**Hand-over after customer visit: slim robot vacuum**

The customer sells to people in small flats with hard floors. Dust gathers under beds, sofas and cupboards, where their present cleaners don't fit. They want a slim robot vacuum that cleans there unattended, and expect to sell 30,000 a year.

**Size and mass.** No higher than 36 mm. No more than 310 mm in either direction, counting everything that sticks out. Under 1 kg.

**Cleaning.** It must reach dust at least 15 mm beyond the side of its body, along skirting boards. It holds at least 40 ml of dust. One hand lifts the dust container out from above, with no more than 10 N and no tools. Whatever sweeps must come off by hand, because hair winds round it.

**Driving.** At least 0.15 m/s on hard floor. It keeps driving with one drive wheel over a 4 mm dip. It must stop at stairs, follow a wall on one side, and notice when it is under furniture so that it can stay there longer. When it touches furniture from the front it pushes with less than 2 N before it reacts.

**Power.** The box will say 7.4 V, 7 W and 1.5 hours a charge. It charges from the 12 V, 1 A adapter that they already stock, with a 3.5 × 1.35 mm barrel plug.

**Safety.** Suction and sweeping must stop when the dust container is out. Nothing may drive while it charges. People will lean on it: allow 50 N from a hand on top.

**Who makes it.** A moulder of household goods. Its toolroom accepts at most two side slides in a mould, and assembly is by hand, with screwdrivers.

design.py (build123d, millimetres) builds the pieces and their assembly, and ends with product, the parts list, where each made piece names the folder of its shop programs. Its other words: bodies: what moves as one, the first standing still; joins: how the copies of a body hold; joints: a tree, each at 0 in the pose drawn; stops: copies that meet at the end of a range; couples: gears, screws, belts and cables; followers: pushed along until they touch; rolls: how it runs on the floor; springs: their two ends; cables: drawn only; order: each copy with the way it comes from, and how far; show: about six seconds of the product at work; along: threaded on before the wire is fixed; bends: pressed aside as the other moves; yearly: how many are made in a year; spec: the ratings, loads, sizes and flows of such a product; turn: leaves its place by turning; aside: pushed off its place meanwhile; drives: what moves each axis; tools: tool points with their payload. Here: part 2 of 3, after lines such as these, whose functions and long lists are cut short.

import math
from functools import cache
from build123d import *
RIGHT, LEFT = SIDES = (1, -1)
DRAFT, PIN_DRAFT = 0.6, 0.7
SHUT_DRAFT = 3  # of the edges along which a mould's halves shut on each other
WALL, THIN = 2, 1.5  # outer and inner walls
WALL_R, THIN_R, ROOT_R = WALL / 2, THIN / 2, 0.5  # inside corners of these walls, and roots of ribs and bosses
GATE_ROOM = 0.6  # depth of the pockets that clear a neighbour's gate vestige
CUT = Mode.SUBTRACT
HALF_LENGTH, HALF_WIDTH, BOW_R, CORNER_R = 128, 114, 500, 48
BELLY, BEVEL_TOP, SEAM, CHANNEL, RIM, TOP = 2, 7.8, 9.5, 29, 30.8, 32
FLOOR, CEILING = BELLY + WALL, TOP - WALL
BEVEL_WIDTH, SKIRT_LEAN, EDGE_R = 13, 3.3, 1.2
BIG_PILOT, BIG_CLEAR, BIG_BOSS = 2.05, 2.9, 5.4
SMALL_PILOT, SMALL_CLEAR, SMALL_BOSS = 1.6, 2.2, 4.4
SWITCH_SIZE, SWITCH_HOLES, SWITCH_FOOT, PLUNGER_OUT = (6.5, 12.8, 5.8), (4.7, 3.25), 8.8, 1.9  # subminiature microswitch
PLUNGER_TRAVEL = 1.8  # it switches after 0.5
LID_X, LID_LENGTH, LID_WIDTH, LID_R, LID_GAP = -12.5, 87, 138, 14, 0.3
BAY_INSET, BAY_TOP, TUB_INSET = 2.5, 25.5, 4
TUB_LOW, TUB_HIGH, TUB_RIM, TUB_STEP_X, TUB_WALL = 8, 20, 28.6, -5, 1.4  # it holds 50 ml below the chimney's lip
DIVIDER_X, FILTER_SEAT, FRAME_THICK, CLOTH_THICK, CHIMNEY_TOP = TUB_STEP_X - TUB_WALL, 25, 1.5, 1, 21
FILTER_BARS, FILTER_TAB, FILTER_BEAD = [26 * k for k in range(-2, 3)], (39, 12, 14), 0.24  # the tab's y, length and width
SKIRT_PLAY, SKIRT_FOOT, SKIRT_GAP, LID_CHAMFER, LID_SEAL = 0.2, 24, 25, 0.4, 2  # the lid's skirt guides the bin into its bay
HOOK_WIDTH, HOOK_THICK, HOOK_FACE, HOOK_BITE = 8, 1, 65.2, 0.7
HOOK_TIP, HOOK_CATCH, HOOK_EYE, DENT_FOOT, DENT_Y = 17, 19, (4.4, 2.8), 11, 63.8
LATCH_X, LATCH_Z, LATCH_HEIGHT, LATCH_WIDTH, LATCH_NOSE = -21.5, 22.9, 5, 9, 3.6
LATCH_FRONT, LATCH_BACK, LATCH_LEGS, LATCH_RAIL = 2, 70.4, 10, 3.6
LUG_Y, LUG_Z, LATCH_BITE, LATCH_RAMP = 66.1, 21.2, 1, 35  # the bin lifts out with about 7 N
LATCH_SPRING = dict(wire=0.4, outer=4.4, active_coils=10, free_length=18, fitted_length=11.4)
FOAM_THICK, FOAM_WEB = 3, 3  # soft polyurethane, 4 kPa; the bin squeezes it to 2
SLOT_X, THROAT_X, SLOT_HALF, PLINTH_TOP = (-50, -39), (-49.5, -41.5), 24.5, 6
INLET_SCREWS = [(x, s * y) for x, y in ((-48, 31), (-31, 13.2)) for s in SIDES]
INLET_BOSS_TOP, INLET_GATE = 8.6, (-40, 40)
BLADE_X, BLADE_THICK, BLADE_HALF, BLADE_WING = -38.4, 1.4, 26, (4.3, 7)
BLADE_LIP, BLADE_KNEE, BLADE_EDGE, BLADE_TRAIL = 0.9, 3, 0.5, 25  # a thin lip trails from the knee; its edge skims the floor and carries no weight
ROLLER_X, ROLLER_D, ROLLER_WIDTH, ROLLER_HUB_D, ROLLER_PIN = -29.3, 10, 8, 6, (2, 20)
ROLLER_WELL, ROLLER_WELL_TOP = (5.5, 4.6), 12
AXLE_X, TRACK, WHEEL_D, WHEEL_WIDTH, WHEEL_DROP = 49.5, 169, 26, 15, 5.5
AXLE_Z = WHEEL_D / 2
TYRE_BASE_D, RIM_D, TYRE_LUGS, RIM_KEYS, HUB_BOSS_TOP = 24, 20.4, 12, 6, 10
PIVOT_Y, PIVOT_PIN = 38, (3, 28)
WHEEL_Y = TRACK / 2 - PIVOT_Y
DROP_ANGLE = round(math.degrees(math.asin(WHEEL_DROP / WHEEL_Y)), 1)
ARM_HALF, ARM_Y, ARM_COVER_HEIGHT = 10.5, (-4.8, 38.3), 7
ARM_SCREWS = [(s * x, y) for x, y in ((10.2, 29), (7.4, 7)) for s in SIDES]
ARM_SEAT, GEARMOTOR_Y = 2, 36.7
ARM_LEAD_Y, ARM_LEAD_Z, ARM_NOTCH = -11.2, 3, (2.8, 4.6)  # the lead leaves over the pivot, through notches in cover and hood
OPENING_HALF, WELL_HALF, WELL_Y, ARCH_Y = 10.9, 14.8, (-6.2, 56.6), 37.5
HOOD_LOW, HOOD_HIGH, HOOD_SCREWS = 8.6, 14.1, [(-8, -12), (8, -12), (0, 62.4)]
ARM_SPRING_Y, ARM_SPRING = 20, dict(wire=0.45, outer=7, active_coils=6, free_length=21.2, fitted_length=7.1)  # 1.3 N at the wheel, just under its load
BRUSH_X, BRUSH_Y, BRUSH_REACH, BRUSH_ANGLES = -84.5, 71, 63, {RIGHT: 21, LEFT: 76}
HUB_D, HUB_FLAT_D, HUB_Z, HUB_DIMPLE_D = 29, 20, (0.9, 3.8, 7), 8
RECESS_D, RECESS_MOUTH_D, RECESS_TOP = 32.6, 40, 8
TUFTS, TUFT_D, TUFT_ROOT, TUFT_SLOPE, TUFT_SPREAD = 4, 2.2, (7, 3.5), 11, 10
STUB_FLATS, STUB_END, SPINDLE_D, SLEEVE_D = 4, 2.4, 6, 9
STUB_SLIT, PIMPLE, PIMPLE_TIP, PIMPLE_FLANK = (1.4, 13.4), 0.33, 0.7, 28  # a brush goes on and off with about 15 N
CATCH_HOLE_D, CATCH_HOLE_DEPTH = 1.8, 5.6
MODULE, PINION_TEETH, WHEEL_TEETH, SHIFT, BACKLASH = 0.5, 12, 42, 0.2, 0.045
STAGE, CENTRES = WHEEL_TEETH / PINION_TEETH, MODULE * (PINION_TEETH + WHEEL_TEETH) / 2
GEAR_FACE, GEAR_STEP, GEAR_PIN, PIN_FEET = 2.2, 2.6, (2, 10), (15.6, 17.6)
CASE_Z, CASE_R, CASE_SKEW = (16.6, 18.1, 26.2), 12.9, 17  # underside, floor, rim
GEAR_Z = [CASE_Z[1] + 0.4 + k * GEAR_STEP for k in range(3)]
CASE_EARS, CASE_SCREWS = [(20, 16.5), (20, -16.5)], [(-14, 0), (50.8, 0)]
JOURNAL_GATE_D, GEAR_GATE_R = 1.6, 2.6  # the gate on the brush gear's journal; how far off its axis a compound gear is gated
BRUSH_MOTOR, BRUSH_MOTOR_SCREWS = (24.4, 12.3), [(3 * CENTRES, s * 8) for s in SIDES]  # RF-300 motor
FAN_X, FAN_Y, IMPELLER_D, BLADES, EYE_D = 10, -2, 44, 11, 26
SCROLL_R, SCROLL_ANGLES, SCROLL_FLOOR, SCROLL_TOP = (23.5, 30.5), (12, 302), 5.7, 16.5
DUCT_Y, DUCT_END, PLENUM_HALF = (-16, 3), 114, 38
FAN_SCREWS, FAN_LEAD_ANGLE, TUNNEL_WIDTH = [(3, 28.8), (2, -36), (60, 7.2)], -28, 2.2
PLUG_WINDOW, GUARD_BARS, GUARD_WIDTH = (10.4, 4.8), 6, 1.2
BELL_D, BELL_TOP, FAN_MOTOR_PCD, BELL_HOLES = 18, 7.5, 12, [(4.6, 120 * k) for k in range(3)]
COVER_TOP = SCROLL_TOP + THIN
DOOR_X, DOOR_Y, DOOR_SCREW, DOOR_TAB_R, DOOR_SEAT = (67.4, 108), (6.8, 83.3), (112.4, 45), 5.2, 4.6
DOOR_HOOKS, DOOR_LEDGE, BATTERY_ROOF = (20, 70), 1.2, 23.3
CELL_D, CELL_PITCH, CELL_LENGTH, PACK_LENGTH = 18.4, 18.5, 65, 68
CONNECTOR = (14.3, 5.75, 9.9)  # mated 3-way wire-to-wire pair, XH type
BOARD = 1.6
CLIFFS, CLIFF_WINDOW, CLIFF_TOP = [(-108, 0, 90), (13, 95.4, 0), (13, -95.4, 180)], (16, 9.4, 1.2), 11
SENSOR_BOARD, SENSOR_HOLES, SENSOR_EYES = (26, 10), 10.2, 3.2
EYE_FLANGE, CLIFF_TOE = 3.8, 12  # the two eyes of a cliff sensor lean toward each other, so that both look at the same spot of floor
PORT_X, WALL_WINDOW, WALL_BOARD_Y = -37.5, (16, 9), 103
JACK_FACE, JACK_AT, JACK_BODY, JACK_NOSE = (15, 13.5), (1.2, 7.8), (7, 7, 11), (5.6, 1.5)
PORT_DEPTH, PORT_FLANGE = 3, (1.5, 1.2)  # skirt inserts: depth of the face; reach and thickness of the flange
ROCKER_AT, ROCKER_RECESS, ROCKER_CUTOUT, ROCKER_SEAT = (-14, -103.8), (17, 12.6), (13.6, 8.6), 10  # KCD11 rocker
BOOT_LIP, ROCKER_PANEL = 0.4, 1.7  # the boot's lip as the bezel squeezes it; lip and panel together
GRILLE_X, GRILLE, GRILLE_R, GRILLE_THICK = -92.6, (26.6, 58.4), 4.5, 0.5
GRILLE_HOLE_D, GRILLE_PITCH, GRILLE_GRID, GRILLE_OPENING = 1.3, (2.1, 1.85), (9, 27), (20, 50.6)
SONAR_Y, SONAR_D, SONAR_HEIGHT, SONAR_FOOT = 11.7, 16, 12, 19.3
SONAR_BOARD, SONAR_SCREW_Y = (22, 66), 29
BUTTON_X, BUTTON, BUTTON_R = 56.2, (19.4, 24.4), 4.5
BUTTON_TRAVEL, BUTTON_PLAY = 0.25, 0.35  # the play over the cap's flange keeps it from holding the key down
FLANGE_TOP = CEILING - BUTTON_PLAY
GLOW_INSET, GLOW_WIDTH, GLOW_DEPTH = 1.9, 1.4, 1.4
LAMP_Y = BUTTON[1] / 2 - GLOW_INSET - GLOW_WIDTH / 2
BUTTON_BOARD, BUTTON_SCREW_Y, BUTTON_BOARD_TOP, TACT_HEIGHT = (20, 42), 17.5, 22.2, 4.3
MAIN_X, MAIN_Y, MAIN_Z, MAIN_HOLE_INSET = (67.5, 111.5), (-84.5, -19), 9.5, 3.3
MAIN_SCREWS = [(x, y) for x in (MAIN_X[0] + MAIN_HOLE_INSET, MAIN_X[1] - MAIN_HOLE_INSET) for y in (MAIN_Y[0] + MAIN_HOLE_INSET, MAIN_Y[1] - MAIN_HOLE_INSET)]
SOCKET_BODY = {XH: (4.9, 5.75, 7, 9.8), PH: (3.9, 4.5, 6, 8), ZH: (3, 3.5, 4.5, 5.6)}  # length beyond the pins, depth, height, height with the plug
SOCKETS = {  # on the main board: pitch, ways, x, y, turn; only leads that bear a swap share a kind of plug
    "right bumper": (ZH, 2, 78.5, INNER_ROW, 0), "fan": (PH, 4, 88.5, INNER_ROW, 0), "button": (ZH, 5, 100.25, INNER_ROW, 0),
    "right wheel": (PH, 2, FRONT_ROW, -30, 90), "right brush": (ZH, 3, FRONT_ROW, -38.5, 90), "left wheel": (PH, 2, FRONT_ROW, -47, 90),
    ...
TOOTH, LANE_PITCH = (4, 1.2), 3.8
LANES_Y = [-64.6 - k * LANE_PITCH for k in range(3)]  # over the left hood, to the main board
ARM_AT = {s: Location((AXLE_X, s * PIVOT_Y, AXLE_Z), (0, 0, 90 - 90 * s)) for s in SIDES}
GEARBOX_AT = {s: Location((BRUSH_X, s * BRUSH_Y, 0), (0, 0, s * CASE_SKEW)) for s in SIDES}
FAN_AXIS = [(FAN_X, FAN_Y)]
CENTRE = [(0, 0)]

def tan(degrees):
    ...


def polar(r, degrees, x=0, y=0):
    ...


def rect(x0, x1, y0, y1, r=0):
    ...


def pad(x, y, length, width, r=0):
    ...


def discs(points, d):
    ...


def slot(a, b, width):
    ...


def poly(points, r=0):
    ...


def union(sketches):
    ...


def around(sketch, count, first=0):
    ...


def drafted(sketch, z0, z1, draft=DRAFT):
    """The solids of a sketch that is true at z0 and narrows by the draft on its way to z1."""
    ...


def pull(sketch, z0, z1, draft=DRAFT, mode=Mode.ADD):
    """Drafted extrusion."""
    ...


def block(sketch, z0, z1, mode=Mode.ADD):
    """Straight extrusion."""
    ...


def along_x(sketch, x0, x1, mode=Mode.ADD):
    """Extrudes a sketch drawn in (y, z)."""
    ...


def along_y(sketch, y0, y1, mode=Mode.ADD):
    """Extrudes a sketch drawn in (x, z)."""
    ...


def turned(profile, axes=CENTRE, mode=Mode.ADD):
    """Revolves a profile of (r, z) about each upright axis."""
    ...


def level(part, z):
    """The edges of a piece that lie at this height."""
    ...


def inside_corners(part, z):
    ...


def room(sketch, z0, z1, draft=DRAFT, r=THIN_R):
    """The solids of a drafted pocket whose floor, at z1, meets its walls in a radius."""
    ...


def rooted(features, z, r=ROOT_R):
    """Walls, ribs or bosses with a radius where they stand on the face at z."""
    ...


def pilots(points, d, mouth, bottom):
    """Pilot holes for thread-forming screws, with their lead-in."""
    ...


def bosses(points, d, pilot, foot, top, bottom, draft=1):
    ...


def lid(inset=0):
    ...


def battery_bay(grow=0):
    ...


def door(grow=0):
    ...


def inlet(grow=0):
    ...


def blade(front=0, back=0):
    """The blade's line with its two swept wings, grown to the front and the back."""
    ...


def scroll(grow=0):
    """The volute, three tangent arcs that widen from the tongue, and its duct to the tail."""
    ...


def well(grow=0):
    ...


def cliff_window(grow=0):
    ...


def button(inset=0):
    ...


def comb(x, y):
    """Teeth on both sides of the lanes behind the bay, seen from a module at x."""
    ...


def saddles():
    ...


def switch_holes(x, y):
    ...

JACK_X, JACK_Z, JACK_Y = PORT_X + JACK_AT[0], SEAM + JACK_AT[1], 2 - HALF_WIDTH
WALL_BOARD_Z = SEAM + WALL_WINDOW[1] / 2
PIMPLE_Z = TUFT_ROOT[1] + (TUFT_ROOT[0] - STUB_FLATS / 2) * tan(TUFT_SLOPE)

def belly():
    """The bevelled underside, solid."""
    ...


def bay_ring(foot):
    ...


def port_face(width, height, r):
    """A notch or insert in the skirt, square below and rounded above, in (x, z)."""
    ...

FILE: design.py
# Underside covers

def make_battery_door():
    with BuildPart() as p:
        block(door(), BELLY, FLOOR)
        block(discs([DOOR_SCREW], 2 * DOOR_TAB_R) - battery_bay(0.2), FLOOR, DOOR_SEAT + 1.4)
        add(belly(), mode=Mode.INTERSECT)
        block(discs([DOOR_SCREW], 5.6), BELLY, DOOR_SEAT, CUT)
        block(discs([DOOR_SCREW], BIG_CLEAR), DOOR_SEAT, DOOR_SEAT + 2, CUT)
        for y in DOOR_HOOKS:
            along_y(poly([(DOOR_X[0], FLOOR), (DOOR_X[0] + 3, FLOOR), (DOOR_X[0] + 3, FLOOR + 1.3), (DOOR_X[0] - 1, FLOOR + 1.3), (DOOR_X[0] - 1, FLOOR + 0.3), (DOOR_X[0] - 0.6, FLOOR + 0.05), (DOOR_X[0], FLOOR + 0.05)]), y - 4, y + 4)
    return p.part


def countersinks(points, face, d):
    turned([(0, face), (d / 2 + 0.1, face), (SMALL_CLEAR / 2, face + d / 2 + 0.1 - SMALL_CLEAR / 2), (SMALL_CLEAR / 2, face + 3), (0, face + 3)], points, CUT)


def make_inlet_plate():
    with BuildPart() as p:
        block(inlet(), BELLY, FLOOR)
        block(rect(-60, BLADE_X + 0.5, -SLOT_HALF, SLOT_HALF) + blade(0.05, 0.05), BELLY, FLOOR, CUT)
        block(rect(ROLLER_X - ROLLER_WELL[0], 0, -ROLLER_WELL[1], ROLLER_WELL[1], 1.5) + rect(ROLLER_X - 3, 0, -7.4, 7.4), BELLY, FLOOR, CUT)
        countersinks(INLET_SCREWS, BELLY, 4)
    return p.part


def make_blade():
    with BuildPart() as p:
        block(blade(), BLADE_KNEE, FLOOR)
        lip = Pos(0, 0, BLADE_KNEE) * blade(0, BLADE_LIP - BLADE_THICK)
        extrude(lip, amount=(BLADE_KNEE - BLADE_EDGE) / math.cos(math.radians(BLADE_TRAIL)), dir=(tan(BLADE_TRAIL), 0, -1))
        block(blade(0, 1), FLOOR, FLOOR + 1)  # head, clamped by the inlet plate
    return p.part


def make_roller_hub():
    with BuildPart() as p:
        r, half, bore = ROLLER_HUB_D / 2, ROLLER_WIDTH / 2, ROLLER_PIN[0] / 2 + 0.12
        turned([(bore, -half - 0.3), (2, -half - 0.3), (r - 0.3, -half), (r, 0.3 - half), (r, -1), (r + 0.4, -0.6), (r + 0.4, 0.6), (r, 1), (r, half - 0.3), (r - 0.3, half), (2, half + 0.3), (bore, half + 0.3)])
    return p.part


def make_roller_tyre():
    """Smooth polyurethane of 95 Shore A: it has half the grip of the drive tyres, so it slides sideways in a turn."""
    r, half, bore = ROLLER_D / 2, ROLLER_WIDTH / 2 - 0.2, ROLLER_HUB_D / 2 - 0.1
    with BuildPart() as p:
        with BuildSketch(Plane.XZ):
            with BuildLine():
                ThreePointArc((r - 1, -half), (r, 0), (r - 1, half))
                Polyline((r - 1, half), (bore, half), (bore, 1), (bore + 0.4, 0.6), (bore + 0.4, -0.6), (bore, -1), (bore, -half), (r - 1, -half))
            make_face()
        revolve()
    return p.part


# Wheel modules

def arm_outline(inset=0):
    return rect(inset - ARM_HALF, ARM_HALF - inset, ARM_Y[0] + inset, ARM_Y[1] - inset, 1.8 - inset)


def arm_grooves():
    """Bores of the pivot pin and of the gearmotor's bush, half in the trough and half in the cover"""
    with BuildPart() as p:
        along_x(discs(CENTRE, PIVOT_PIN[0] + 0.25), -ARM_HALF - 1, ARM_HALF + 1)
        along_y(discs(CENTRE, 4.1), GEARMOTOR_Y - 1, ARM_Y[1] + 1)
    return p.part


def lead_notch():
    """Open to the rims of cover and hood, which go on over the lead"""
    return drafted(rect(-ARM_NOTCH[0] / 2, ARM_NOTCH[0] / 2, WELL_Y[0] - 3, ARM_Y[0] + 2.4), 0, ARM_NOTCH[1], 3)


def arm_half(height):
    """Trough (downward) or cover (upward) from the parting, with a cradle under the gearmotor's end plates and can"""
    way, depth, half = math.copysign(1, height), abs(height), ARM_HALF - THIN
    ribs = [pad(0, GEARMOTOR_Y - y, 2 * ARM_HALF, 1.2) for y in (0.3, 8.6, 20)] + [pad(s * 7, GEARMOTOR_Y - 24.7, 5.4, 1.2) for s in SIDES]
    with BuildSketch() as cells:
        add(rect(-half, half, ARM_Y[0] + THIN, GEARMOTOR_Y) - ribs)
        fillet(cells.vertices().filter_by(lambda v: abs(v.X) > half - 0.1), WALL_R)
    with BuildPart() as p:
        pull(arm_outline(), 0, height, 1)
        fillet(level(p, height), 1.2)
        add(room(cells.sketch, 0, way * (depth - 1.8)), mode=CUT)
        pull(rect(-6.09, 6.09, GEARMOTOR_Y - 24.1, GEARMOTOR_Y + 0.1), 0, way * 5, 1, CUT)
        add(arm_grooves(), mode=CUT)
    return p.part


def make_wheel_arm():
    depth, (x, y), half = BELLY - AXLE_Z, ARM_SCREWS[0], SMALL_BOSS / 2
    stop = (FLOOR - AXLE_Z + (y + half) * math.sin(math.radians(DROP_ANGLE))) / math.cos(math.radians(DROP_ANGLE))
    with BuildPart() as p:
        add(arm_half(depth))
        # the outer bosses land on the chassis floor when the wheel has dropped
        pull(union(rect(s * (x - 0.9), s * (x + half + 0.4), y - half, y + half, 0.4) for s in SIDES), stop, 0, -1)
        pull(union(rect(s * (x - half), s * (x - 0.6), y - half, y + half) for s in SIDES), 0, depth + 1, -1)
        pilots(ARM_SCREWS[:2], SMALL_PILOT, 0, -4.5)
        bosses(ARM_SCREWS[2:], SMALL_BOSS - 0.4, SMALL_PILOT, depth + 1, 0, depth + 2)
    return p.part


def make_arm_cover():
    with BuildPart() as p:
        add(arm_half(ARM_COVER_HEIGHT))
        block(discs(ARM_SCREWS[:2], 6.4) - arm_outline(1), 0, ARM_SEAT)
        pull(discs(ARM_SCREWS, 6.4) & arm_outline(0.8), 0, ARM_COVER_HEIGHT - 1, -1)
        pull(discs(ARM_SCREWS, 4.1), ARM_SEAT, ARM_COVER_HEIGHT, -1, CUT)
        block(discs(ARM_SCREWS, SMALL_CLEAR), 0, ARM_SEAT, CUT)
        add(lead_notch(), mode=CUT)
        pull(discs([(0, ARM_SPRING_Y)], ARM_SPRING["outer"] - 1.4) - discs([(0, ARM_SPRING_Y)], 3), ARM_COVER_HEIGHT, ARM_COVER_HEIGHT + 1.8, 3)
    return p.part


def hood_body(grow):
    """Low box over the arm, arch over the wheel, tower for the spring."""
    with BuildPart() as p:
        pull(well(grow), 0, HOOD_HIGH + grow)
        arch = rect(-WELL_HALF - grow - 0.05, WELL_HALF + grow + 0.05, -20, HOOD_HIGH + grow, 11 + grow)
        pull(rect(-20, 20, -20, ARCH_Y - grow), HOOD_LOW + grow, HOOD_HIGH + 2, -DRAFT, CUT)
        along_y(rect(-20, 20, 0, 20) - arch, -10, 60, CUT)
        if not grow:
            ends = p.edges().filter_by(lambda e: e.bounding_box().max.Z > HOOD_LOW - 0.1 and e.bounding_box().size.Y < 0.5 and not e.is_interior)
            fillet(ends + level(p, HOOD_LOW).filter_by(Axis.Y), THIN_R)
        add(room(discs([(0, ARM_SPRING_Y)], ARM_SPRING["outer"] + 1 + 2 * grow), HOOD_LOW, HOOD_HIGH + grow, 2, 0.3 + grow))
        if grow:
            fillet(inside_corners(p, HOOD_LOW + grow), THIN_R)
    return p.part


def make_wheel_hood():
    """Retains the pivot pin, seats the spring and stops the arm; its teeth hold the leads and prop the top"""
    with BuildPart() as p:
        add(hood_body(THIN))
        block(union(slot((x, y), (x, y - math.copysign(4, y)), BIG_BOSS + 0.6) for x, y in HOOD_SCREWS), 0, WALL)
        add(hood_body(0), mode=CUT)
        pull(saddles(), 0, HOOD_LOW + 0.5, -DRAFT)
        along_x(discs(CENTRE, PIVOT_PIN[0] + 0.04), 0.3 - WELL_HALF, WELL_HALF - 0.3, CUT)
        block(union(pad(s * 4, ARM_Y[1] - 5, 1.6, 5) for s in SIDES), ARM_COVER_HEIGHT, HOOD_LOW + 0.5)
        block(discs(HOOD_SCREWS, BIG_CLEAR), 0, WALL, CUT)
        add(lead_notch(), mode=CUT)
        teeth = [pad(0, -y - LANE_PITCH / 2 - PIVOT_Y, *TOOTH) for y in LANES_Y[1:]]
        pull(comb(AXLE_X, 8) + teeth, CEILING - 0.1 - AXLE_Z, HOOD_LOW + 0.5, -DRAFT)
    return p.part


def rim_section(grow=0):
    return discs(CENTRE, RIM_D + 2 * grow) + around(pad(RIM_D / 2, 0, 1.2 + 2 * grow, 1.6 + 2 * grow), RIM_KEYS)


def d_section(d, flat):
    return discs(CENTRE, d) & rect(-d, d, -d, flat)


def make_wheel_hub():
    web, middle = 1.6, WHEEL_WIDTH / 2
    with BuildPart() as p:
        for end in (0, WHEEL_WIDTH):
            pull(rim_section(0.04), middle, end, 0.5)
            add(room(discs(CENTRE, RIM_D - 2.9) - discs(CENTRE, 6.3), end, middle + math.copysign(web / 2, end - middle)), mode=CUT)
        block(discs(CENTRE, RIM_D + 1) - discs(CENTRE, RIM_D - 1), middle - web / 2, middle + web / 2)  # bead that keeps the tyre on
        block(discs(CENTRE, 8), HUB_BOSS_TOP, WHEEL_WIDTH, CUT)
        block(d_section(2.92, 0.96), 0, HUB_BOSS_TOP, CUT)  # D-shaft of the gearmotor
        turned([(0, 0), (1.8, 0), (1.4, 0.4), (0, 0.4)], mode=CUT)
    return p.part


def make_tyre():
    """Two rows of lugs, half a pitch apart, on both sides of a thin rib."""
    middle, r = WHEEL_WIDTH / 2, WHEEL_D / 2
    with BuildPart() as p:
        turned([(0, 0), (r - 0.8, 0), (r, 0.8), (r, WHEEL_WIDTH - 0.8), (r - 0.8, WHEEL_WIDTH), (0, WHEEL_WIDTH)])
        for s in SIDES:
            lugs = around(rect(0, WHEEL_D, -1.9, 1.9), TYRE_LUGS, s * 90 / TYRE_LUGS) + discs(CENTRE, TYRE_BASE_D)
            block(discs(CENTRE, WHEEL_D + 2) - lugs, middle + s * 0.5, middle + s * WHEEL_WIDTH, CUT)
        block(rim_section(-0.2), 0, WHEEL_WIDTH, CUT)  # stretched over the hub, its keys and its bead
        block(discs(CENTRE, RIM_D + 0.6), middle - 0.8, middle + 0.8, CUT)
    return p.part


def make_gearmotor_case():
    """N20: can, three plates with their pillars, the spur gears between them, and the terminals, drawn as one"""
    with BuildPart() as p:
        block(discs(CENTRE, 12) & pad(0, 0, 12, 10), -24, -9)
        for z in (-9, -4.9, -0.8):
            block(pad(0, 0, 12, 10, 0.5), z, z + 0.8)
        block(discs([(4.4, 3.4), (-4.4, -3.4)], 2.2), -9, 0)
        block(discs([(0, 0)], 7.6), -3.6, -1.2)
        block(discs([(-2.6, 1.8), (2.6, -1.8)], 5.6), -7.6, -5.4)
        block(discs([(-2.6, 1.8), (2.6, -1.8)], 2), -9, 0)
        block(discs(CENTRE, 4), -4.9, 0.7)
        block(discs(CENTRE, 3.06), -4.1, 0.7, CUT)
        block(pad(0, 0, 7, 3), -25.2, -24)
    return p.part


def make_gearmotor_shaft():
    with BuildPart() as p:
        block(discs(CENTRE, 3), -4.1, 2)
        block(d_section(3, 1), 2, 10)
    return p.part


# Brush drives

@cache
def gear(teeth, shift, addendum=0.9):
    """Involute spur gear, 20 degrees; a tooth stands on +x."""
    pitch, angle = MODULE * teeth / 2, math.radians(20)
    base, tip, root = pitch * math.cos(angle), pitch + MODULE * (addendum + shift), pitch - MODULE * (1.25 - shift)
    involute = lambda a: math.tan(a) - a
    half = lambda r: math.degrees((math.pi / 2 + 2 * shift * math.tan(angle) - BACKLASH / MODULE) / teeth + involute(angle) - involute(math.acos(min(base / r, 1))))
    start, at = max(base, root), lambda r, side: polar(r, side * half(r))
    with BuildSketch() as tooth:
        with BuildLine():
            for side in SIDES:
                ThreePointArc(at(start, side), at((start + tip) / 2, side), at(tip, side))
            Line(at(tip, -1), at(tip, 1))
            Polyline(at(start, 1), at(root - 0.3, 1), at(root - 0.3, -1), at(start, -1))
        make_face()
    return discs(CENTRE, 2 * root) + around(tooth.sketch, teeth)


def gear_wheel():
    """The toothed wheel, its web thinned from the upper face"""
    block(gear(WHEEL_TEETH, -SHIFT, 0.98), 0, GEAR_FACE)
    block(discs(CENTRE, 16.4) - discs(CENTRE, 8), GEAR_FACE - 0.7, GEAR_FACE, CUT)


def make_compound_gear():
    with BuildPart() as p:
        gear_wheel()
        block(gear(PINION_TEETH, SHIFT), -GEAR_STEP - 0.2, 0)
        block(discs(CENTRE, GEAR_PIN[0] + 0.12), -GEAR_STEP - 1, GEAR_FACE, CUT)
    return p.part


def make_motor_pinion():
    with BuildPart() as p:
        block(gear(PINION_TEETH, SHIFT), -1.4, GEAR_FACE - 0.1)
        block(d_section(1.97, 0.74), -1.4, GEAR_FACE, CUT)
    return p.part


def make_brush_gear():
    """Last wheel of the train, with the spindle and its slit square, whose two pimples catch in the brush hub"""
    z = GEAR_Z[0]
    with BuildPart() as p:
        gear_wheel()
        block(discs(CENTRE, SLEEVE_D), CASE_Z[1] + 0.1 - z, 0)
        pull(discs(CENTRE, SPINDLE_D), CASE_Z[1] - z + 0.1, HUB_Z[2] - z, 0.5)
        pull(pad(0, 0, STUB_FLATS, STUB_FLATS, 0.4), HUB_Z[2] - z, STUB_END - z, 0.5)
        chamfer(level(p, STUB_END - z), 0.25)
        for s in SIDES:
            add(Solid.make_cone(PIMPLE_TIP / 2 + (PIMPLE + 0.1) / tan(PIMPLE_FLANK), PIMPLE_TIP / 2, PIMPLE + 0.1, Plane((s * (STUB_FLATS / 2 - 0.1), 0, PIMPLE_Z - z), z_dir=(s, 0, 0))))
        pull(pad(0, 0, STUB_SLIT[0], 2 * SPINDLE_D), STUB_END - z, STUB_SLIT[1] - z, 0.5, CUT)
        pull(discs(CENTRE, 3.8), GEAR_FACE, CASE_Z[2] - 0.2 - z, 0.5)
        pull(discs(CENTRE, 2), STUB_END - z, 0, 0.5, CUT)
    return p.part


def case_outline(inset=0):
    return slot((0, 0), (3 * CENTRES, 0), 2 * (CASE_R - inset))


def make_gearbox_case():
    under, floor, rim = CASE_Z
    pins = [(k * CENTRES, 0) for k in (1, 2)]
    with BuildPart() as p:
        pull(case_outline(), under, rim, 1)
        block(union(slot((x, y), (x, y / 2), BIG_BOSS + 0.6) for x, y in CASE_EARS), under, floor)
        pull(case_outline(THIN + 0.1), floor, rim, -1, CUT)
        pull(discs(CASE_SCREWS, SMALL_BOSS + 0.2), under, rim, 1)
        pilots(CASE_SCREWS, SMALL_PILOT, rim, floor + 0.5)
        pull(discs(CENTRE, SLEEVE_D + 0.2), under, RECESS_TOP + 0.1, 1)
        pull(discs(CENTRE, SPINDLE_D + 0.2), floor, RECESS_TOP, 0.5, CUT)
        block(discs(pins[:1], 4.6), under - 2.6, under)
        for pin, z, foot in zip(pins, GEAR_Z, PIN_FEET):
            block(discs([pin], 4.2), floor, z - 0.3)
            block(discs([pin], GEAR_PIN[0] - 0.02), foot, rim, CUT)
        block(discs([(3 * CENTRES, 0)], 6.3) + discs(BRUSH_MOTOR_SCREWS, SMALL_CLEAR) + discs(CASE_EARS, BIG_CLEAR), under, floor, CUT)
    return p.part


def make_gearbox_cover():
    rim = CASE_Z[2]
    with BuildPart() as p:
        block(case_outline(0.1) + discs(CASE_SCREWS[:1], SMALL_BOSS), rim, rim + THIN)
        block(discs(CENTRE, 6.4) - discs(CENTRE, 3.95), GEAR_Z[2], rim)
        ring = discs([(2 * CENTRES, 0)], 2 * GEAR_GATE_R + 1.6) - discs([(2 * CENTRES, 0)], 2 * GEAR_GATE_R - 1.6)
        block(discs(CENTRE, JOURNAL_GATE_D + 0.8) + ring, rim, rim + GATE_ROOM, CUT)  # over the gates of the gears
        block(discs([(CENTRES, 0)], 4.2), GEAR_Z[1] + GEAR_FACE + 0.2, rim)
        block(discs([(2 * CENTRES, 0)], 4.6), rim + THIN, rim + THIN + 1.1)
        for k, foot in enumerate(PIN_FEET, 1):
            block(discs([(k * CENTRES, 0)], GEAR_PIN[0] + 0.06), GEAR_Z[1], foot + GEAR_PIN[1] + 0.1, CUT)
        block(discs(CASE_SCREWS, SMALL_CLEAR), rim, rim + THIN, CUT)
    return p.part


def make_brush_motor_case():
    d, height = BRUSH_MOTOR
    with BuildPart() as p:
        block(discs(CENTRE, d), -height, 0)
        fillet(level(p, 0), 0.6)
        block(discs(CENTRE, 6.2), 0, 1.2)
        block(rect(0, d / 2 + 1.2, -2.5, 2.5), 0.5 - height, 3.5 - height)
        block(discs(CENTRE, 13.6), 2 - height, -2.6, CUT)
        block(discs(CENTRE, 2.04), 1 - height, 1.2, CUT)
        block(discs([(0, y) for _, y in BRUSH_MOTOR_SCREWS], 2), -3.2, 0, CUT)
    return p.part


def make_brush_motor_rotor():
    with BuildPart() as p:
        shoulder = GEAR_Z[2] - 1.4 - CASE_Z[0]
        block(discs(CENTRE, 2), 1 - BRUSH_MOTOR[1], shoulder)
        block(d_section(2, 0.75), shoulder, shoulder + GEAR_FACE + 1.3)
        block(discs(CENTRE, 13), 2.3 - BRUSH_MOTOR[1], -2.9)
    return p.part


def tuft_place(k):
    return Rot(0, 0, 360 * k / TUFTS)


def tuft_root(d, length):
    """The round shank of a tuft, which slopes down and out from the bottom of its hole; a negative length goes on inward."""
    r, z = TUFT_ROOT
    return Solid.make_cylinder(d / 2, abs(length), Plane((r, 0, z), z_dir=Vector(1, 0, -tan(TUFT_SLOPE)) * length))


def brush_hub_blank():
    low, knee, high = HUB_Z
    with BuildPart() as p:
        turned([(0, low + 0.5), (HUB_DIMPLE_D / 2 - 0.3, low + 0.5), (HUB_DIMPLE_D / 2, low), (HUB_FLAT_D / 2, low), (HUB_D / 2, knee), (HUB_D / 2 - 0.1, high), (0, high)])
        pockets = discs(CENTRE, HUB_D - 3.2) - discs(CENTRE, 9) - around(rect(0, HUB_D, -2.2, 2.2), TUFTS)
        pull(pockets, knee + 0.4, high, -1, CUT)
        pull(pad(0, 0, STUB_FLATS + 0.12, STUB_FLATS + 0.12, 0.3), high, STUB_END - 0.1, 0.5, CUT)
        pull(pad(0, 0, STUB_FLATS + 0.9, STUB_FLATS + 0.9, 0.7), high, high - 0.9, PIMPLE_FLANK, CUT)  # lead-in
    return p.part


def make_brush_hub():
    with BuildPart() as p:
        add(brush_hub_blank())
        add([tuft_place(k) * tuft_root(TUFT_D, 10) for k in range(TUFTS)], mode=CUT)
        add([tuft_place(k) * tuft_root(CATCH_HOLE_D, -CATCH_HOLE_DEPTH) for k in range(TUFTS)], mode=CUT)  # catches for the spindle
    return p.part


def make_tuft():
    strands, neck, half = 11, 12.4, TUFT_D / 2 - 0.2
    z = TUFT_ROOT[1] - (neck - TUFT_ROOT[0]) * tan(TUFT_SLOPE)
    outline = [(neck, -half)]
    for k in range(strands):
        y, reach = (k / (strands - 1) - 0.5) * TUFT_SPREAD, BRUSH_REACH - 0.3 - (k * 3 % 4) * 0.6
        outline += [(reach, y - 0.3), (reach, y + 0.3)]
        fork = 0.45 + 0.1 * (k * 2 % 3)
        outline += [(neck + fork * (BRUSH_REACH - neck), fork * (y + TUFT_SPREAD / (strands - 1) / 2))] * (k < strands - 1)
    with BuildPart() as p:
        block(poly(outline + [(neck, half)]), 0, HUB_Z[1])
        along_y(poly([(neck, z + 0.6), (neck, z - 0.6), (19, 0.3), (BRUSH_REACH, 0.02), (BRUSH_REACH, 0.9), (19, 1.8)]), -TUFT_SPREAD, TUFT_SPREAD, Mode.INTERSECT)
        add(tuft_root(TUFT_D + 0.08, 7))
    return p.part


def make_felt_washer():
    with BuildPart() as p:
        block(discs(CENTRE, 14) - discs(CENTRE, SPINDLE_D - 0.6), 0, RECESS_TOP - HUB_Z[2])
    return p.part


# Blower

def fan_ears():
    anchors = [(FAN_X, FAN_Y), (FAN_X, FAN_Y), (FAN_SCREWS[2][0], 0)]
    return union(slot(at, anchor, SMALL_BOSS + 0.6) for at, anchor in zip(FAN_SCREWS, anchors))


def fan_motor_screws():
    return [polar(FAN_MOTOR_PCD / 2, FAN_LEAD_ANGLE + 60 + 120 * k, FAN_X, FAN_Y) for k in range(3)]


def lead_way(start, width, end=42):
    return Location((FAN_X, FAN_Y, 0), (0, 0, FAN_LEAD_ANGLE)) * rect(start, end, -width / 2, width / 2)


def lead_tunnel():
    """Under the scroll's floor, it keeps the motor's lead off the impeller; the plug goes through its window, which the motor then covers."""
    length, width = PLUG_WINDOW
    return drafted(lead_way(FAN_MOTOR_PCD / 2, TUNNEL_WIDTH) + lead_way(BELL_D / 2 - 0.8 - length, width, BELL_D / 2 - 0.8), FLOOR, SCROLL_FLOOR, 0)


def make_scroll():
    with BuildPart() as p:
        pull(scroll(THIN), SCROLL_TOP, FLOOR)
        pull(rect(-50, DUCT_END, -50, 50), SCROLL_TOP, FLOOR, SHUT_DRAFT, Mode.INTERSECT)
        block(fan_ears(), SCROLL_TOP - THIN, SCROLL_TOP)
        add(room(scroll() + rect(DUCT_END - 1, DUCT_END + 2, *DUCT_Y), SCROLL_TOP, SCROLL_FLOOR), mode=CUT)
        block(discs(FAN_SCREWS, SMALL_CLEAR), SCROLL_TOP - THIN, SCROLL_TOP, CUT)
        block(lead_way(BELL_D / 2 - 0.2, TUNNEL_WIDTH + 2.4) & scroll(THIN / 2), SCROLL_FLOOR, SCROLL_FLOOR + 1)
        add(lead_tunnel(), mode=CUT)
        countersinks(fan_motor_screws(), FLOOR, 4.5)
    return p.part


def make_scroll_cover():
    with BuildPart() as p:
        block(scroll(THIN) + fan_ears(), SCROLL_TOP, COVER_TOP)
        add(bay_ring(COVER_TOP) & drafted(scroll(THIN - 0.3), BAY_TOP, COVER_TOP, -DRAFT))
        block(union(rect(45, DUCT_END - 8, y - 0.5, y + 0.5) for y in (DUCT_Y[0] + 0.7, DUCT_Y[1] - 0.7)), SCROLL_TOP - 1.2, SCROLL_TOP)
        block(discs(FAN_SCREWS, SMALL_CLEAR) + discs(FAN_AXIS, EYE_D), SCROLL_TOP, COVER_TOP, CUT)
        chamfer(level(p, COVER_TOP).filter_by(lambda e: e.is_closed and e.length > EYE_D), 0.5)
        guard = around(rect(0, EYE_D / 2 + 1, -GUARD_WIDTH / 2, GUARD_WIDTH / 2), GUARD_BARS) + discs(CENTRE, 5)  # keeps fingers off the impeller
        block(Pos(FAN_X, FAN_Y) * guard, SCROLL_TOP, COVER_TOP)
        add(rooted(drafted(comb(0, DUCT_Y[0] + 2), CEILING - 0.3, COVER_TOP, -DRAFT), COVER_TOP))
    return p.part


def make_impeller():
    disc, top, r = 1.9, SCROLL_TOP - SCROLL_FLOOR - 0.6, BELL_D / 2
    with BuildSketch() as vane:
        with BuildLine():
            ThreePointArc(polar(13, 0), polar(17.6, -16), polar(IMPELLER_D / 2 - 0.7, -38))
            offset(amount=0.45)
        make_face()
    with BuildPart() as p:
        turned([(r + 0.5, disc), (IMPELLER_D / 2 + 1, disc), (IMPELLER_D / 2 + 1, disc + 1.1), (r + 1.6, disc + 1.1), (r + 1.1, BELL_TOP), (r - 0.2, BELL_TOP + 1.1), (0, BELL_TOP + 1.1),
                (0, BELL_TOP), (r - 0.045, BELL_TOP), (r - 0.045, BELL_TOP - 2.9), (r + 0.3, BELL_TOP - 3.3)])
        pull(around(vane.sketch, BLADES), top, disc + 1.1, -DRAFT)
        fillet(inside_corners(p, disc + 1.1), ROOT_R)
        block(discs(CENTRE, IMPELLER_D), 0, top, Mode.INTERSECT)
        block(discs([polar(*at) for at in BELL_HOLES], 2.4), BELL_TOP - 0.7, BELL_TOP)  # pegs that take the torque from the bell
    return p.part

def make_fan_stator():
    """Base with the driver, bearing tube with two ball bearings, and the wound stack, drawn as one"""
    with BuildPart() as p:
        block(discs(CENTRE, BELL_D - 0.6), 0, 2.8)
        block(Rot(0, 0, FAN_LEAD_ANGLE) * rect(FAN_MOTOR_PCD / 2 + 0.4, BELL_D / 2 - 0.6, -0.9, 0.9), -1.6, 0)  # outlet of the lead
        block(discs(CENTRE, 6), 2.8, BELL_TOP - 1.4)
        block(around(rect(0, 6.2, -0.9, 0.9) + rect(5.8, 6.6, -1.7, 1.7), 9), 3.3, BELL_TOP - 1.5)
        block(discs(CENTRE, 2.04), 0.5, BELL_TOP, CUT)
        block(discs([(x - FAN_X, y - FAN_Y) for x, y in fan_motor_screws()], 2), 0, 2.8, CUT)
    return p.part


def make_fan_rotor():
    with BuildPart() as p:
        r = BELL_D / 2
        turned([(0, 0.5), (1, 0.5), (1, BELL_TOP - 0.8), (7.2, BELL_TOP - 0.8), (7.2, 3.2), (r, 3.2), (r, BELL_TOP - 0.4), (r - 0.4, BELL_TOP), (0, BELL_TOP)])
        block(discs([polar(*at) for at in BELL_HOLES], 2.5), BELL_TOP - 1, BELL_TOP, CUT)
    return p.part


def make_fan_seal():
    with BuildPart() as p:
        block(discs(CENTRE, EYE_D + 2 * FOAM_WEB + 1.4) - discs(CENTRE, EYE_D + 1.2), 0, FOAM_THICK)
    return p.part


def make_inlet_seal():
    length = THROAT_X[1] - THROAT_X[0]
    with BuildPart() as p:
        block(pad(0, 0, length + 2 * FOAM_WEB, 2 * (SLOT_HALF + FOAM_WEB), 2) - pad(0, 0, length, 2 * SLOT_HALF, 0.5), 0, FOAM_THICK)
    return p.part


# Bin

def frame_outline(inset=0):
    return lid(TUB_INSET + TUB_WALL + inset) & rect(-70, DIVIDER_X + TUB_WALL - inset, -80, 80)


def filter_tab(grow=0):
    y, length, width = FILTER_TAB
    return rect(DIVIDER_X - 2, DIVIDER_X + length + grow, y - width / 2 - grow, y + width / 2 + grow, 1.5)


def tub_body(inset):
    """Deep dust chamber in front of the blower, with a ramp for the bin switch and domes over the roller well and the inlet's screws; shallow behind."""
    with BuildPart() as p:
        pull(lid(TUB_INSET + inset), TUB_RIM, TUB_LOW + min(inset, TUB_WALL))
        inset = min(inset, TUB_WALL)
        step, dome = TUB_STEP_X - inset, ROLLER_WELL_TOP + 0.4
        pull(rect(step, 40, -80, 80) + (scroll(THIN + 0.8 + inset) & rect(-70, 0, -80, 80)), TUB_HIGH + inset, 0, -DRAFT, CUT)
        along_y(poly([(step - 2, TUB_LOW), (step + 2, TUB_LOW), (step + 2, TUB_LOW + 9)]), -80, 80, CUT)
        pull(rect(ROLLER_X - ROLLER_WELL[0] - 2 - inset, 0, -ROLLER_WELL[1] - 2 - inset, ROLLER_WELL[1] + 2 + inset, 1 + inset), dome + inset, 0, -DRAFT, CUT)
        if inset == TUB_WALL:
            fillet(level(p, TUB_LOW + inset), THIN_R)
        elif not inset:
            fillet(inside_corners(p, TUB_HIGH) + inside_corners(p, dome), THIN_R)
        block(discs(INLET_SCREWS, SMALL_BOSS + 1 + 1.6 * inset), TUB_LOW, INLET_BOSS_TOP + 0.4 + inset, CUT)
    return p.part


def on_side(side, profile, x, width, mode=Mode.ADD):
    """Extrudes a profile of (distance from the middle, z) on one side of the bin."""
    along_x(poly([(side * y, z) for y, z in profile]), x - width / 2, x + width / 2, mode)


def make_bin_tub():
    throat, frame_top = rect(*THROAT_X, -SLOT_HALF, SLOT_HALF, 0.5), FILTER_SEAT + FRAME_THICK
    wall, inner = LID_WIDTH / 2 - TUB_INSET - 0.5, LID_WIDTH / 2 - TUB_INSET - TUB_WALL
    with BuildPart() as p:
        add(tub_body(0))
        add(tub_body(TUB_WALL + 0.9) - drafted(rect(DIVIDER_X, 40, -80, 80), FILTER_SEAT, 0, -DRAFT) - drafted(pad(0, 0, 200, 200), FILTER_SEAT, TOP, 0), mode=CUT)
        block(frame_outline() + filter_tab(0.3), FILTER_SEAT, frame_top, CUT)
        pull(lid(TUB_INSET + TUB_WALL) & rect(DIVIDER_X + TUB_WALL + 1, 40, -80, 80), frame_top, TUB_HIGH + TUB_WALL, DRAFT, CUT)
        pull(lid(TUB_INSET + TUB_WALL), frame_top, TUB_RIM, -DRAFT, CUT)
        fillet(inside_corners(p, TUB_HIGH + TUB_WALL), THIN_R)
        # inlet chimney and outlet
        chimney = rect(THROAT_X[0] - 1.2, THROAT_X[1] + 1.2, -SLOT_HALF - 1.2, SLOT_HALF + 1.2, 1.5)
        add(rooted(drafted(chimney, CHIMNEY_TOP, TUB_LOW + 1, -DRAFT), TUB_LOW + TUB_WALL, THIN_R))
        pull(throat, TUB_LOW, CHIMNEY_TOP, DRAFT, CUT)
        block(discs(FAN_AXIS, EYE_D), TUB_HIGH, TUB_HIGH + TUB_WALL, CUT)
        # lugs for the latches and for the lid's hooks, dents that let a fingernail under the hooks, and beads that hold the filter
        rise, crest, bead = (LUG_Y - wall) / tan(LATCH_RAMP), HOOK_FACE + HOOK_BITE, inner - FILTER_BEAD
        for s in SIDES:
            on_side(s, [(wall, LUG_Z - 0.3 - rise), (LUG_Y, LUG_Z - 0.3), (LUG_Y, LUG_Z), (wall, LUG_Z + rise)], LATCH_X, LATCH_NOSE + 1.4)
            on_side(s, [(wall, HOOK_CATCH), (crest, HOOK_CATCH), (crest, HOOK_CATCH + 0.4), (wall, HOOK_CATCH + HOOK_EYE[1])], LID_X, HOOK_EYE[0] - 0.6)
            on_side(s, [(HOOK_FACE, DENT_FOOT), (DENT_Y, DENT_FOOT + 4), (DENT_Y, HOOK_TIP + 1), (HOOK_FACE, HOOK_TIP + 1.2)], LID_X, HOOK_WIDTH, CUT)
            on_side(s, [(inner + 0.2, frame_top - 0.2), (bead, frame_top + FILTER_BEAD), (bead, frame_top + 0.6), (inner + 0.2, frame_top + 1.4)], ROLLER_X, 8)
    return p.part


def hook_eye(side, reach):
    return drafted(rect(LID_X - HOOK_EYE[0] / 2, LID_X + HOOK_EYE[0] / 2, side * (HOOK_FACE - 0.3), side * reach), HOOK_CATCH, HOOK_CATCH + HOOK_EYE[1], 0)


def make_bin_lid():
    """It fits either way round."""
    cloth, outer, knee = FILTER_SEAT + FRAME_THICK + 0.7 * CLOTH_THICK, lid(BAY_INSET + SKIRT_PLAY), SKIRT_FOOT + 1.6
    with BuildPart() as p:
        block(lid(), CEILING, TOP)
        fillet(level(p, TOP), 0.5)
        chamfer(level(p, CEILING), LID_CHAMFER)
        # skirt with its lead-in, ribs that press the filter on its seat, and two hooks that hold the seal squeezed
        pull(outer - lid(TUB_INSET - 0.15) - pad(LID_X, 0, SKIRT_GAP, LID_WIDTH), CEILING, SKIRT_FOOT, 0.5)
        add(drafted(lid(), knee, SKIRT_FOOT, 0) - drafted(outer, knee, SKIRT_FOOT, 18), mode=CUT)
        pull(union(pad(LID_X, y, LID_LENGTH - 2 * (TUB_INSET + FOAM_WEB + 1), 1) for y in FILTER_BARS), cloth, CEILING, -DRAFT)
        for s in SIDES:
            pull(pad(LID_X, s * (HOOK_FACE + HOOK_THICK / 2), HOOK_WIDTH, HOOK_THICK), HOOK_TIP, CEILING, -0.5)
            on_side(s, [(HOOK_FACE - 0.2, HOOK_TIP), (HOOK_FACE + 0.4, HOOK_TIP), (HOOK_FACE - 0.2, HOOK_TIP + 1.2)], LID_X, HOOK_WIDTH + 1, CUT)
            add(hook_eye(s, LID_WIDTH / 2), mode=CUT)
    return p.part


def make_lid_seal():
    """The tub's rim squeezes it by 30%"""
    with BuildPart() as p:
        block(lid(TUB_INSET) - lid(TUB_INSET + FOAM_WEB), 0, LID_SEAL)
    return p.part


def make_filter_frame():
    """The plate over the chimney turns the dust aside; the tab stands free over the clean side, to lift the filter by"""
    with BuildPart() as p:
        nibs = frame_outline(0.02) & pad(ROLLER_X, 0, 6, LID_WIDTH)  # they snap under the tub's beads
        block(frame_outline(0.15) + nibs + filter_tab(), FILTER_SEAT, FILTER_SEAT + FRAME_THICK)
        bars = [rect(-70, 0, y - 1.2, y + 1.2) for y in FILTER_BARS] + [rect(-70, THROAT_X[1] + 2, FILTER_BARS[1], FILTER_BARS[3])]
        block(frame_outline(3) - bars, FILTER_SEAT, FILTER_SEAT + FRAME_THICK, CUT)
    return p.part


def make_filter_cloth():
    with BuildPart() as p:
        block(frame_outline(0.4), 0, CLOTH_THICK)
    return p.part


def make_bin_latch():
    """Slides along its own z, nose down, on two long legs; its origin is the seat of the spring"""
    slope, half = tan(LATCH_RAMP), LATCH_HEIGHT / 2
    nose, tip = LUG_Y - LATCH_BITE - LATCH_BACK, LUG_Z + LATCH_BITE / slope - LATCH_Z
    with BuildPart() as p:
        pull(pad(0, 0, LATCH_WIDTH, LATCH_HEIGHT), -LATCH_FRONT, LATCH_LEGS, 0.5)
        pull(pad(0, 0, LATCH_WIDTH - 3.2, 2 * LATCH_HEIGHT), 0, LATCH_LEGS, -0.5, CUT)
        pull(discs(CENTRE, LATCH_SPRING["outer"] - 1), 0, 2.5, 3)
        ramps = [(-half, nose + (half + tip) * slope), (tip, nose), (tip + 0.6, nose), (half, nose + (half - tip - 0.6) * slope)]
        along_x(poly([(-half, -LATCH_FRONT), *ramps, (half, -LATCH_FRONT)]), -LATCH_NOSE / 2, LATCH_NOSE / 2)
    return p.part


# Sensors and controls

def make_cliff_window():
    with BuildPart() as p:
        block(cliff_window(), 0, CLIFF_WINDOW[2])
    return p.part


def skirt_insert(size, r):
    """Fills a notch of the skirt; its z points outward, its y up."""
    width, height = size
    reach, thick = PORT_FLANGE
    with BuildPart() as p:
        block(port_face(width, height, r), -PORT_DEPTH, 0)
        along_x(poly([(0, 0), (height + 1, -(height + 1) * tan(SKIRT_LEAN)), (height + 1, 1), (0, 1)]), -width, width, CUT)
        block(port_face(width + 2 * reach, height + reach, r + reach), -PORT_DEPTH - thick, -PORT_DEPTH)
    return p.part


def make_wall_window():
    with BuildPart() as p:
        add(skirt_insert(WALL_WINDOW, 3))
        block(union(pad(s * 3.7, WALL_WINDOW[1] / 2, 6.2, 6.4, 1.8) for s in SIDES), -PORT_DEPTH - PORT_FLANGE[1], -1.7, CUT)
    return p.part


def make_jack_surround():
    x, y = JACK_AT
    with BuildPart() as p:
        add(skirt_insert(JACK_FACE, 0.5))
        pull(pad(x, y, JACK_BODY[0] + 2.8, JACK_BODY[1] + 2.8, 1), -PORT_DEPTH, -PORT_DEPTH - PORT_FLANGE[1] - 3, 1)
        pull(pad(x, y, JACK_BODY[0] + 0.04, JACK_BODY[1] + 0.04), -HALF_WIDTH - JACK_Y, -10, -DRAFT, CUT)
        block(discs([JACK_AT], JACK_NOSE[0] + 0.2), -PORT_DEPTH, 0, CUT)
    return p.part


def make_jack():
    """Takes a 3.5 x 1.35 barrel plug."""
    with BuildPart() as p:
        block(pad(0, 0, *JACK_BODY[:2]), -JACK_BODY[2], 0)
        block(discs(CENTRE, JACK_NOSE[0]), 0, JACK_NOSE[1])
        block(discs(CENTRE, 3.8), -7.5, JACK_NOSE[1], CUT)
        block(discs(CENTRE, 1.3), -7.5, 0)
        block(pad(0, 2, 5, 2), -JACK_BODY[2] - 2, -JACK_BODY[2])
    return p.part


def make_rocker_case():
    length, width = ROCKER_CUTOUT[0] - 0.1, ROCKER_CUTOUT[1] - 0.1
    with BuildPart() as p:
        block(pad(0, 0, 15, 10.5, 0.5), -1.6, 0)
        block(pad(0, 0, length, width), 0, 10)
        for s in SIDES:
            along_y(poly([(s * length / 2, ROCKER_PANEL), (s * (length / 2 + 0.5), ROCKER_PANEL), (s * length / 2, 6)]), -2, 2)
        block(pad(0, 0, 11, 6.8), -1.6, 3.5, CUT)
        block(pad(0, 0, 7, 3.6), 10, 14)
    return p.part


def make_rocker():
    with BuildPart() as p:
        along_y(poly([(-4.6, 2), (-4.8, -2.2), (0, -2.6), (4.2, -4), (4.6, 2)]), -3.3, 3.3)
    return p.part


def make_rocker_boot():
    with BuildPart() as p:
        block(pad(0, 0, 16.2, 11.7, 1), -2.2, BOOT_LIP + 0.1)
        block(pad(0, 0, 13.4, 8.6, 1), -5.2, -2.2)
        block(pad(0, 0, 14.8, 10.3, 0.5), -1.6, 0, CUT)
        block(pad(0, 0, *ROCKER_CUTOUT), 0, 1, CUT)
        block(pad(0, 0, 12.2, 7.4, 0.5), -4.6, -1.6, CUT)
    return p.part


def grille_holes():
    (along, across), (rows, columns) = GRILLE_PITCH, GRILLE_GRID
    return [((i - (rows - 1 - (j + 1) % 2) / 2) * along, (j - (columns - 1) / 2) * across) for j in range(columns) for i in range(rows - (j + 1) % 2)]


def make_grille():
    with BuildPart() as p:
        block(pad(0, 0, *GRILLE, GRILLE_R) - discs(grille_holes(), GRILLE_HOLE_D), 0, GRILLE_THICK)
    return p.part


def make_sonar_sleeve():
    """Damps both transducers and closes the opening under the grille"""
    eyes, top = [(0, s * SONAR_Y) for s in SIDES], SONAR_HEIGHT - 0.4
    with BuildPart() as p:
        block(pad(0, 0, GRILLE_OPENING[0] - 0.1, GRILLE_OPENING[1] - 0.1, 2), top - 1.4, top)
        pull(discs(eyes, SONAR_D + 2.8), top - 1.4, 0)
        block(discs(eyes, SONAR_D - 0.06), 0, top, CUT)
    return p.part


def make_transducer():
    with BuildPart() as p:
        block(discs(CENTRE, SONAR_D), 0, SONAR_HEIGHT)
        turned([(0, 8), (3.5, 9.5), (3.5, 7), (SONAR_D / 2 - 1.2, 7), (SONAR_D / 2 - 1.2, SONAR_HEIGHT), (0, SONAR_HEIGHT)], mode=CUT)
    return p.part


def glow_legs(grow=0):
    return union(pad(0, s * LAMP_Y, 4 + 2 * grow, GLOW_WIDTH + 2 * grow) for s in SIDES)


def make_button_cap():
    with BuildPart() as p:
        block(button(), FLANGE_TOP, TOP)
        fillet(level(p, TOP), 0.4)
        block(button(-1.4), FLANGE_TOP - 1.2, FLANGE_TOP)
        block(button(GLOW_INSET - 0.03) - button(GLOW_INSET + GLOW_WIDTH + 0.03), TOP - GLOW_DEPTH, TOP, CUT)
        block(glow_legs(0.03), FLANGE_TOP - 1.2, TOP, CUT)
        block(pad(0, 0, BUTTON[0] - 9, BUTTON[1] - 9.2, 1), FLANGE_TOP - 1.2, CEILING, CUT)
        pull(discs(CENTRE, 2.6), BUTTON_BOARD_TOP + TACT_HEIGHT, CEILING, -1)
    return p.part


def make_light_guide():
    with BuildPart() as p:
        block(button(GLOW_INSET) - button(GLOW_INSET + GLOW_WIDTH), TOP - GLOW_DEPTH, TOP)
        pull(glow_legs(), TOP - GLOW_DEPTH, BUTTON_BOARD_TOP + 2, 0.5)  # down to the red and the blue lamp
    return p.part


def make_tact_case():
    with BuildPart() as p:
        block(pad(0, 0, 6, 6, 0.3), 0, 3.4)
        block(discs(CENTRE, 3.6), 2, 3.4, CUT)
    return p.part


def make_tact_plunger():
    with BuildPart() as p:
        block(discs(CENTRE, 3.5), 2 + BUTTON_TRAVEL, TACT_HEIGHT)
    return p.part


def make_switch_case():
    depth, length, height = SWITCH_SIZE
    with BuildPart() as p:
        block(rect(0, depth, -length / 2, length / 2), 0, height)
        block(discs(switch_holes(0, 0), 2.1), 0, height, CUT)
        block(rect(0, 1.7 + PLUNGER_TRAVEL, -0.7, 0.7), height / 2 - 1.55, height / 2 + 1.55, CUT)
        block(rect(depth, depth + 3, -1, 1), height / 2 - 1, height / 2 + 1)
    return p.part


def make_switch_plunger():
    with BuildPart() as p:
        block(slot((0.6 - PLUNGER_OUT, 0), (1.1, 0), 1.2), SWITCH_SIZE[2] / 2 - 1.45, SWITCH_SIZE[2] / 2 + 1.45)
    return p.part


def make_eye():
    """3 mm infrared emitter or phototransistor."""
    with BuildPart() as p:
        block(discs(CENTRE, 3), 0, 5.2)
        fillet(level(p, 5.2), 1.4)
        block(discs(CENTRE, EYE_FLANGE), 0, 1)
    return p.part


def bare_board(outline, holes):
    with BuildPart() as p:
        block(outline - discs(holes, SMALL_CLEAR), 0, BOARD)
    return p.part


def make_main_board():
    return bare_board(rect(*MAIN_X, *MAIN_Y, 2), MAIN_SCREWS)


def make_sensor_board():
    return bare_board(pad(0, 0, *SENSOR_BOARD, 1), [(s * SENSOR_HOLES, 0) for s in SIDES])


def make_sonar_board():
    return bare_board(pad(0, 0, *SONAR_BOARD, 2), [(0, s * SONAR_SCREW_Y) for s in SIDES])


def make_button_board():
    return bare_board(pad(0, 0, *BUTTON_BOARD, 2), [(0, s * BUTTON_SCREW_Y) for s in SIDES])


def make_socket(pitch, ways):
    """JST top-entry header with its keyed plug home, drawn as one"""
    more, depth, height, mated = SOCKET_BODY[pitch]
    length = pitch * (ways - 1) + more
    with BuildPart() as p:
        block(pad(0, 0, length, depth), 0, height)
        block(pad(0, 0, length - 0.6, depth - 0.8), height, mated)
        block(pad(0, depth / 2 - 0.3, pitch, 0.6), height, mated - 0.4)
    return p.part


# Battery pack: two 18650 cells along y, with the protection board across their inner end

def pack_section(grow=0):
    return slot((-CELL_PITCH / 2, 0), (CELL_PITCH / 2, 0), CELL_D + 2 * grow)


def make_pack_sleeve():
    with BuildPart() as p:
        along_y(pack_section(0.25), -PACK_LENGTH, 0)
        along_y(pack_section(0.02), 0.3 - PACK_LENGTH, -0.3, CUT)
        along_y(pack_section(-4), -0.3, 0, CUT)
    return p.part


def make_cells():
    """Two cells head to tail, with the nickel strip that puts them in series."""
    r, end = CELL_D / 2, -0.45
    with BuildPart() as cell:
        turned([(0, 0), (r - 0.4, 0), (r, 0.5), (r, CELL_LENGTH - 1.7), (r - 0.4, CELL_LENGTH - 1.2), (3.3, CELL_LENGTH - 1.2), (3.3, CELL_LENGTH), (0, CELL_LENGTH)])
    with BuildPart() as p:
        add([Location((s * CELL_PITCH / 2, end - CELL_LENGTH * (s < 0), 0), (90 * s, 0, 0)) * cell.part for s in SIDES])
        along_y(pad(0, 0, CELL_PITCH + 5, 5), end, -0.3)
    return p.part


def make_pack_protection():
    with BuildPart() as p:
        along_y(pad(0, 0, 30, 10, 1), 0.3 - PACK_LENGTH, -0.45 - CELL_LENGTH)
    return p.part


def make_battery_connector():
    """The pack's keyed plug, home in the harness's receptacle and drawn as one with it"""
    length, thick, height = CONNECTOR
    with BuildPart() as p:
        block(rect(-length / 2, length / 2 - 2.8, -thick / 2, thick / 2), -height / 2, height / 2)
        block(rect(0, length / 2, 0.8 - thick / 2, thick / 2 - 0.8), 0.1 - height / 2, height / 2 - 0.1)
    return p.part


# Springs, pins and screws

def make_spring(spring):
    with BuildPart() as p:
        block(discs(CENTRE, spring["outer"]) - discs(CENTRE, spring["outer"] - 2 * spring["wire"]), 0, spring["fitted_length"])
    return p.part


def make_pin(d, length):
    with BuildPart() as p:
        block(discs(CENTRE, d), 0, length)
        chamfer(p.edges().filter_by(GeomType.CIRCLE), d / 10)
    return p.part


def cross_recess(d, top):
    pull(pad(0, 0, 1.1 * d, 0.25 * d) + pad(0, 0, 0.25 * d, 1.1 * d), top, top - 0.4 * d, 0, CUT)


def make_tapping_screw(d, length, washer=0):
    head, height = 0.95 * d, 0.83 * d
    with BuildPart() as p:
        turned([(0, -length), (0.1 * d, -length), (d / 2, 0.8 * d - length), (d / 2, 0), (head, 0), (head, 0.48 * d), (0.65 * d, height), (0, height)])
        if washer:
            block(discs(CENTRE, washer), 0, 0.5)
        cross_recess(d, height)
    return p.part


def make_flat_screw(d, length, head, point):
    with BuildPart() as p:
        turned([(0, -length), (d / 2 - 0.3, -length), (d / 2, point - length), (d / 2, (d - head) / 2), (head / 2, 0), (0, 0)])
        cross_recess(d, 0)
    return p.part


def make_pan_screw(d, length):
    with BuildPart() as p:
        turned([(0, -length), (0.38 * d, -length), (d / 2, 0.12 * d - length), (d / 2, 0), (d, 0), (d, 0.36 * d), (0.6 * d, 0.8 * d), (0, 0.8 * d)])
        cross_recess(d, 0.8 * d)
    return p.part


# Places

def facing(x, y, z, side):
    """A piece's z points out of that side of the robot, and its y up."""
    return Plane((x, y, z), x_dir=(-side, 0, 0), z_dir=(0, side, 0)).location


def down(points, z, place=Location()):
    return [place * Pos(x, y, z) for x, y in points]


def up(points, z):
    return [Location((x, y, z), (180, 0, 0)) for x, y in points]


def train(side):
    """Places of the brush gear, the two compound gears and the motor's pinion, turned into mesh."""
    angle, places = BRUSH_ANGLES[side] - side * CASE_SKEW, []
    for k, z in enumerate([*GEAR_Z, GEAR_Z[2]]):
        places.append(GEARBOX_AT[side] * Location((k * CENTRES, 0, z), (0, 0, angle)))
        angle = (180 + 180 / PINION_TEETH - angle * STAGE) % 360
    return places


def eye_places(side):
    """Emitters (-1) or phototransistors (1). A cliff sensor's are soldered in a jig, on the inner edge of their flange; the wall sensor's stand square."""
    toes = [CLIFF_TOE] * len(CLIFFS) + [0]
    return [at * Pos(side * SENSOR_EYES, 0, -EYE_FLANGE / 2 * math.sin(math.radians(toe))) * Rot(0, side * toe, 0) * Rot(180, 0, 0) for at, toe in zip(SENSOR_AT, toes)]


def socket_top(name):
    pitch, _, x, y, _ = SOCKETS[name]
    return x, y, MAIN_Z + BOARD + SOCKET_BODY[pitch][3]


def sockets(pitch, ways):
    return [Location((x, y, MAIN_Z + BOARD), (0, 0, turn)) for p, w, x, y, turn in SOCKETS.values() if (p, w) == (pitch, ways)]


GEARMOTOR_AT = {s: ARM_AT[s] * Location((0, GEARMOTOR_Y, 0), (-90, 0, 0)) for s in SIDES}
WHEEL_AT = {s: ARM_AT[s] * Location((0, WHEEL_Y - WHEEL_WIDTH / 2, 0), (-90, 0, 0)) for s in SIDES}
BRUSH_AT = {s: Location((BRUSH_X, s * BRUSH_Y, 0), (0, 0, BRUSH_ANGLES[s])) for s in SIDES}
BRUSH_MOTOR_AT = {s: GEARBOX_AT[s] * Pos(3 * CENTRES, 0, CASE_Z[0]) for s in SIDES}
SENSOR_AT = [Location((x, y, CLIFF_TOP), (0, 0, turn)) for x, y, turn in CLIFFS] + [facing(PORT_X, WALL_BOARD_Y, WALL_BOARD_Z, LEFT)]
SONAR_AT = Location((GRILLE_X, 0, SONAR_FOOT), (180, 0, 0))
FAN_AT = Pos(FAN_X, FAN_Y, SCROLL_FLOOR)
ROLLER_AT = Location((ROLLER_X, 0, ROLLER_D / 2), (90, 0, 0))


if __name__ == "__main__":
    arm, arm_cover, hood, hub, tyre = make_wheel_arm(), make_arm_cover(), make_wheel_hood(), make_wheel_hub(), make_tyre()
    gearmotor, gearmotor_shaft, arm_spring, pivot_pin = make_gearmotor_case(), make_gearmotor_shaft(), make_spring(ARM_SPRING), make_pin(*PIVOT_PIN)
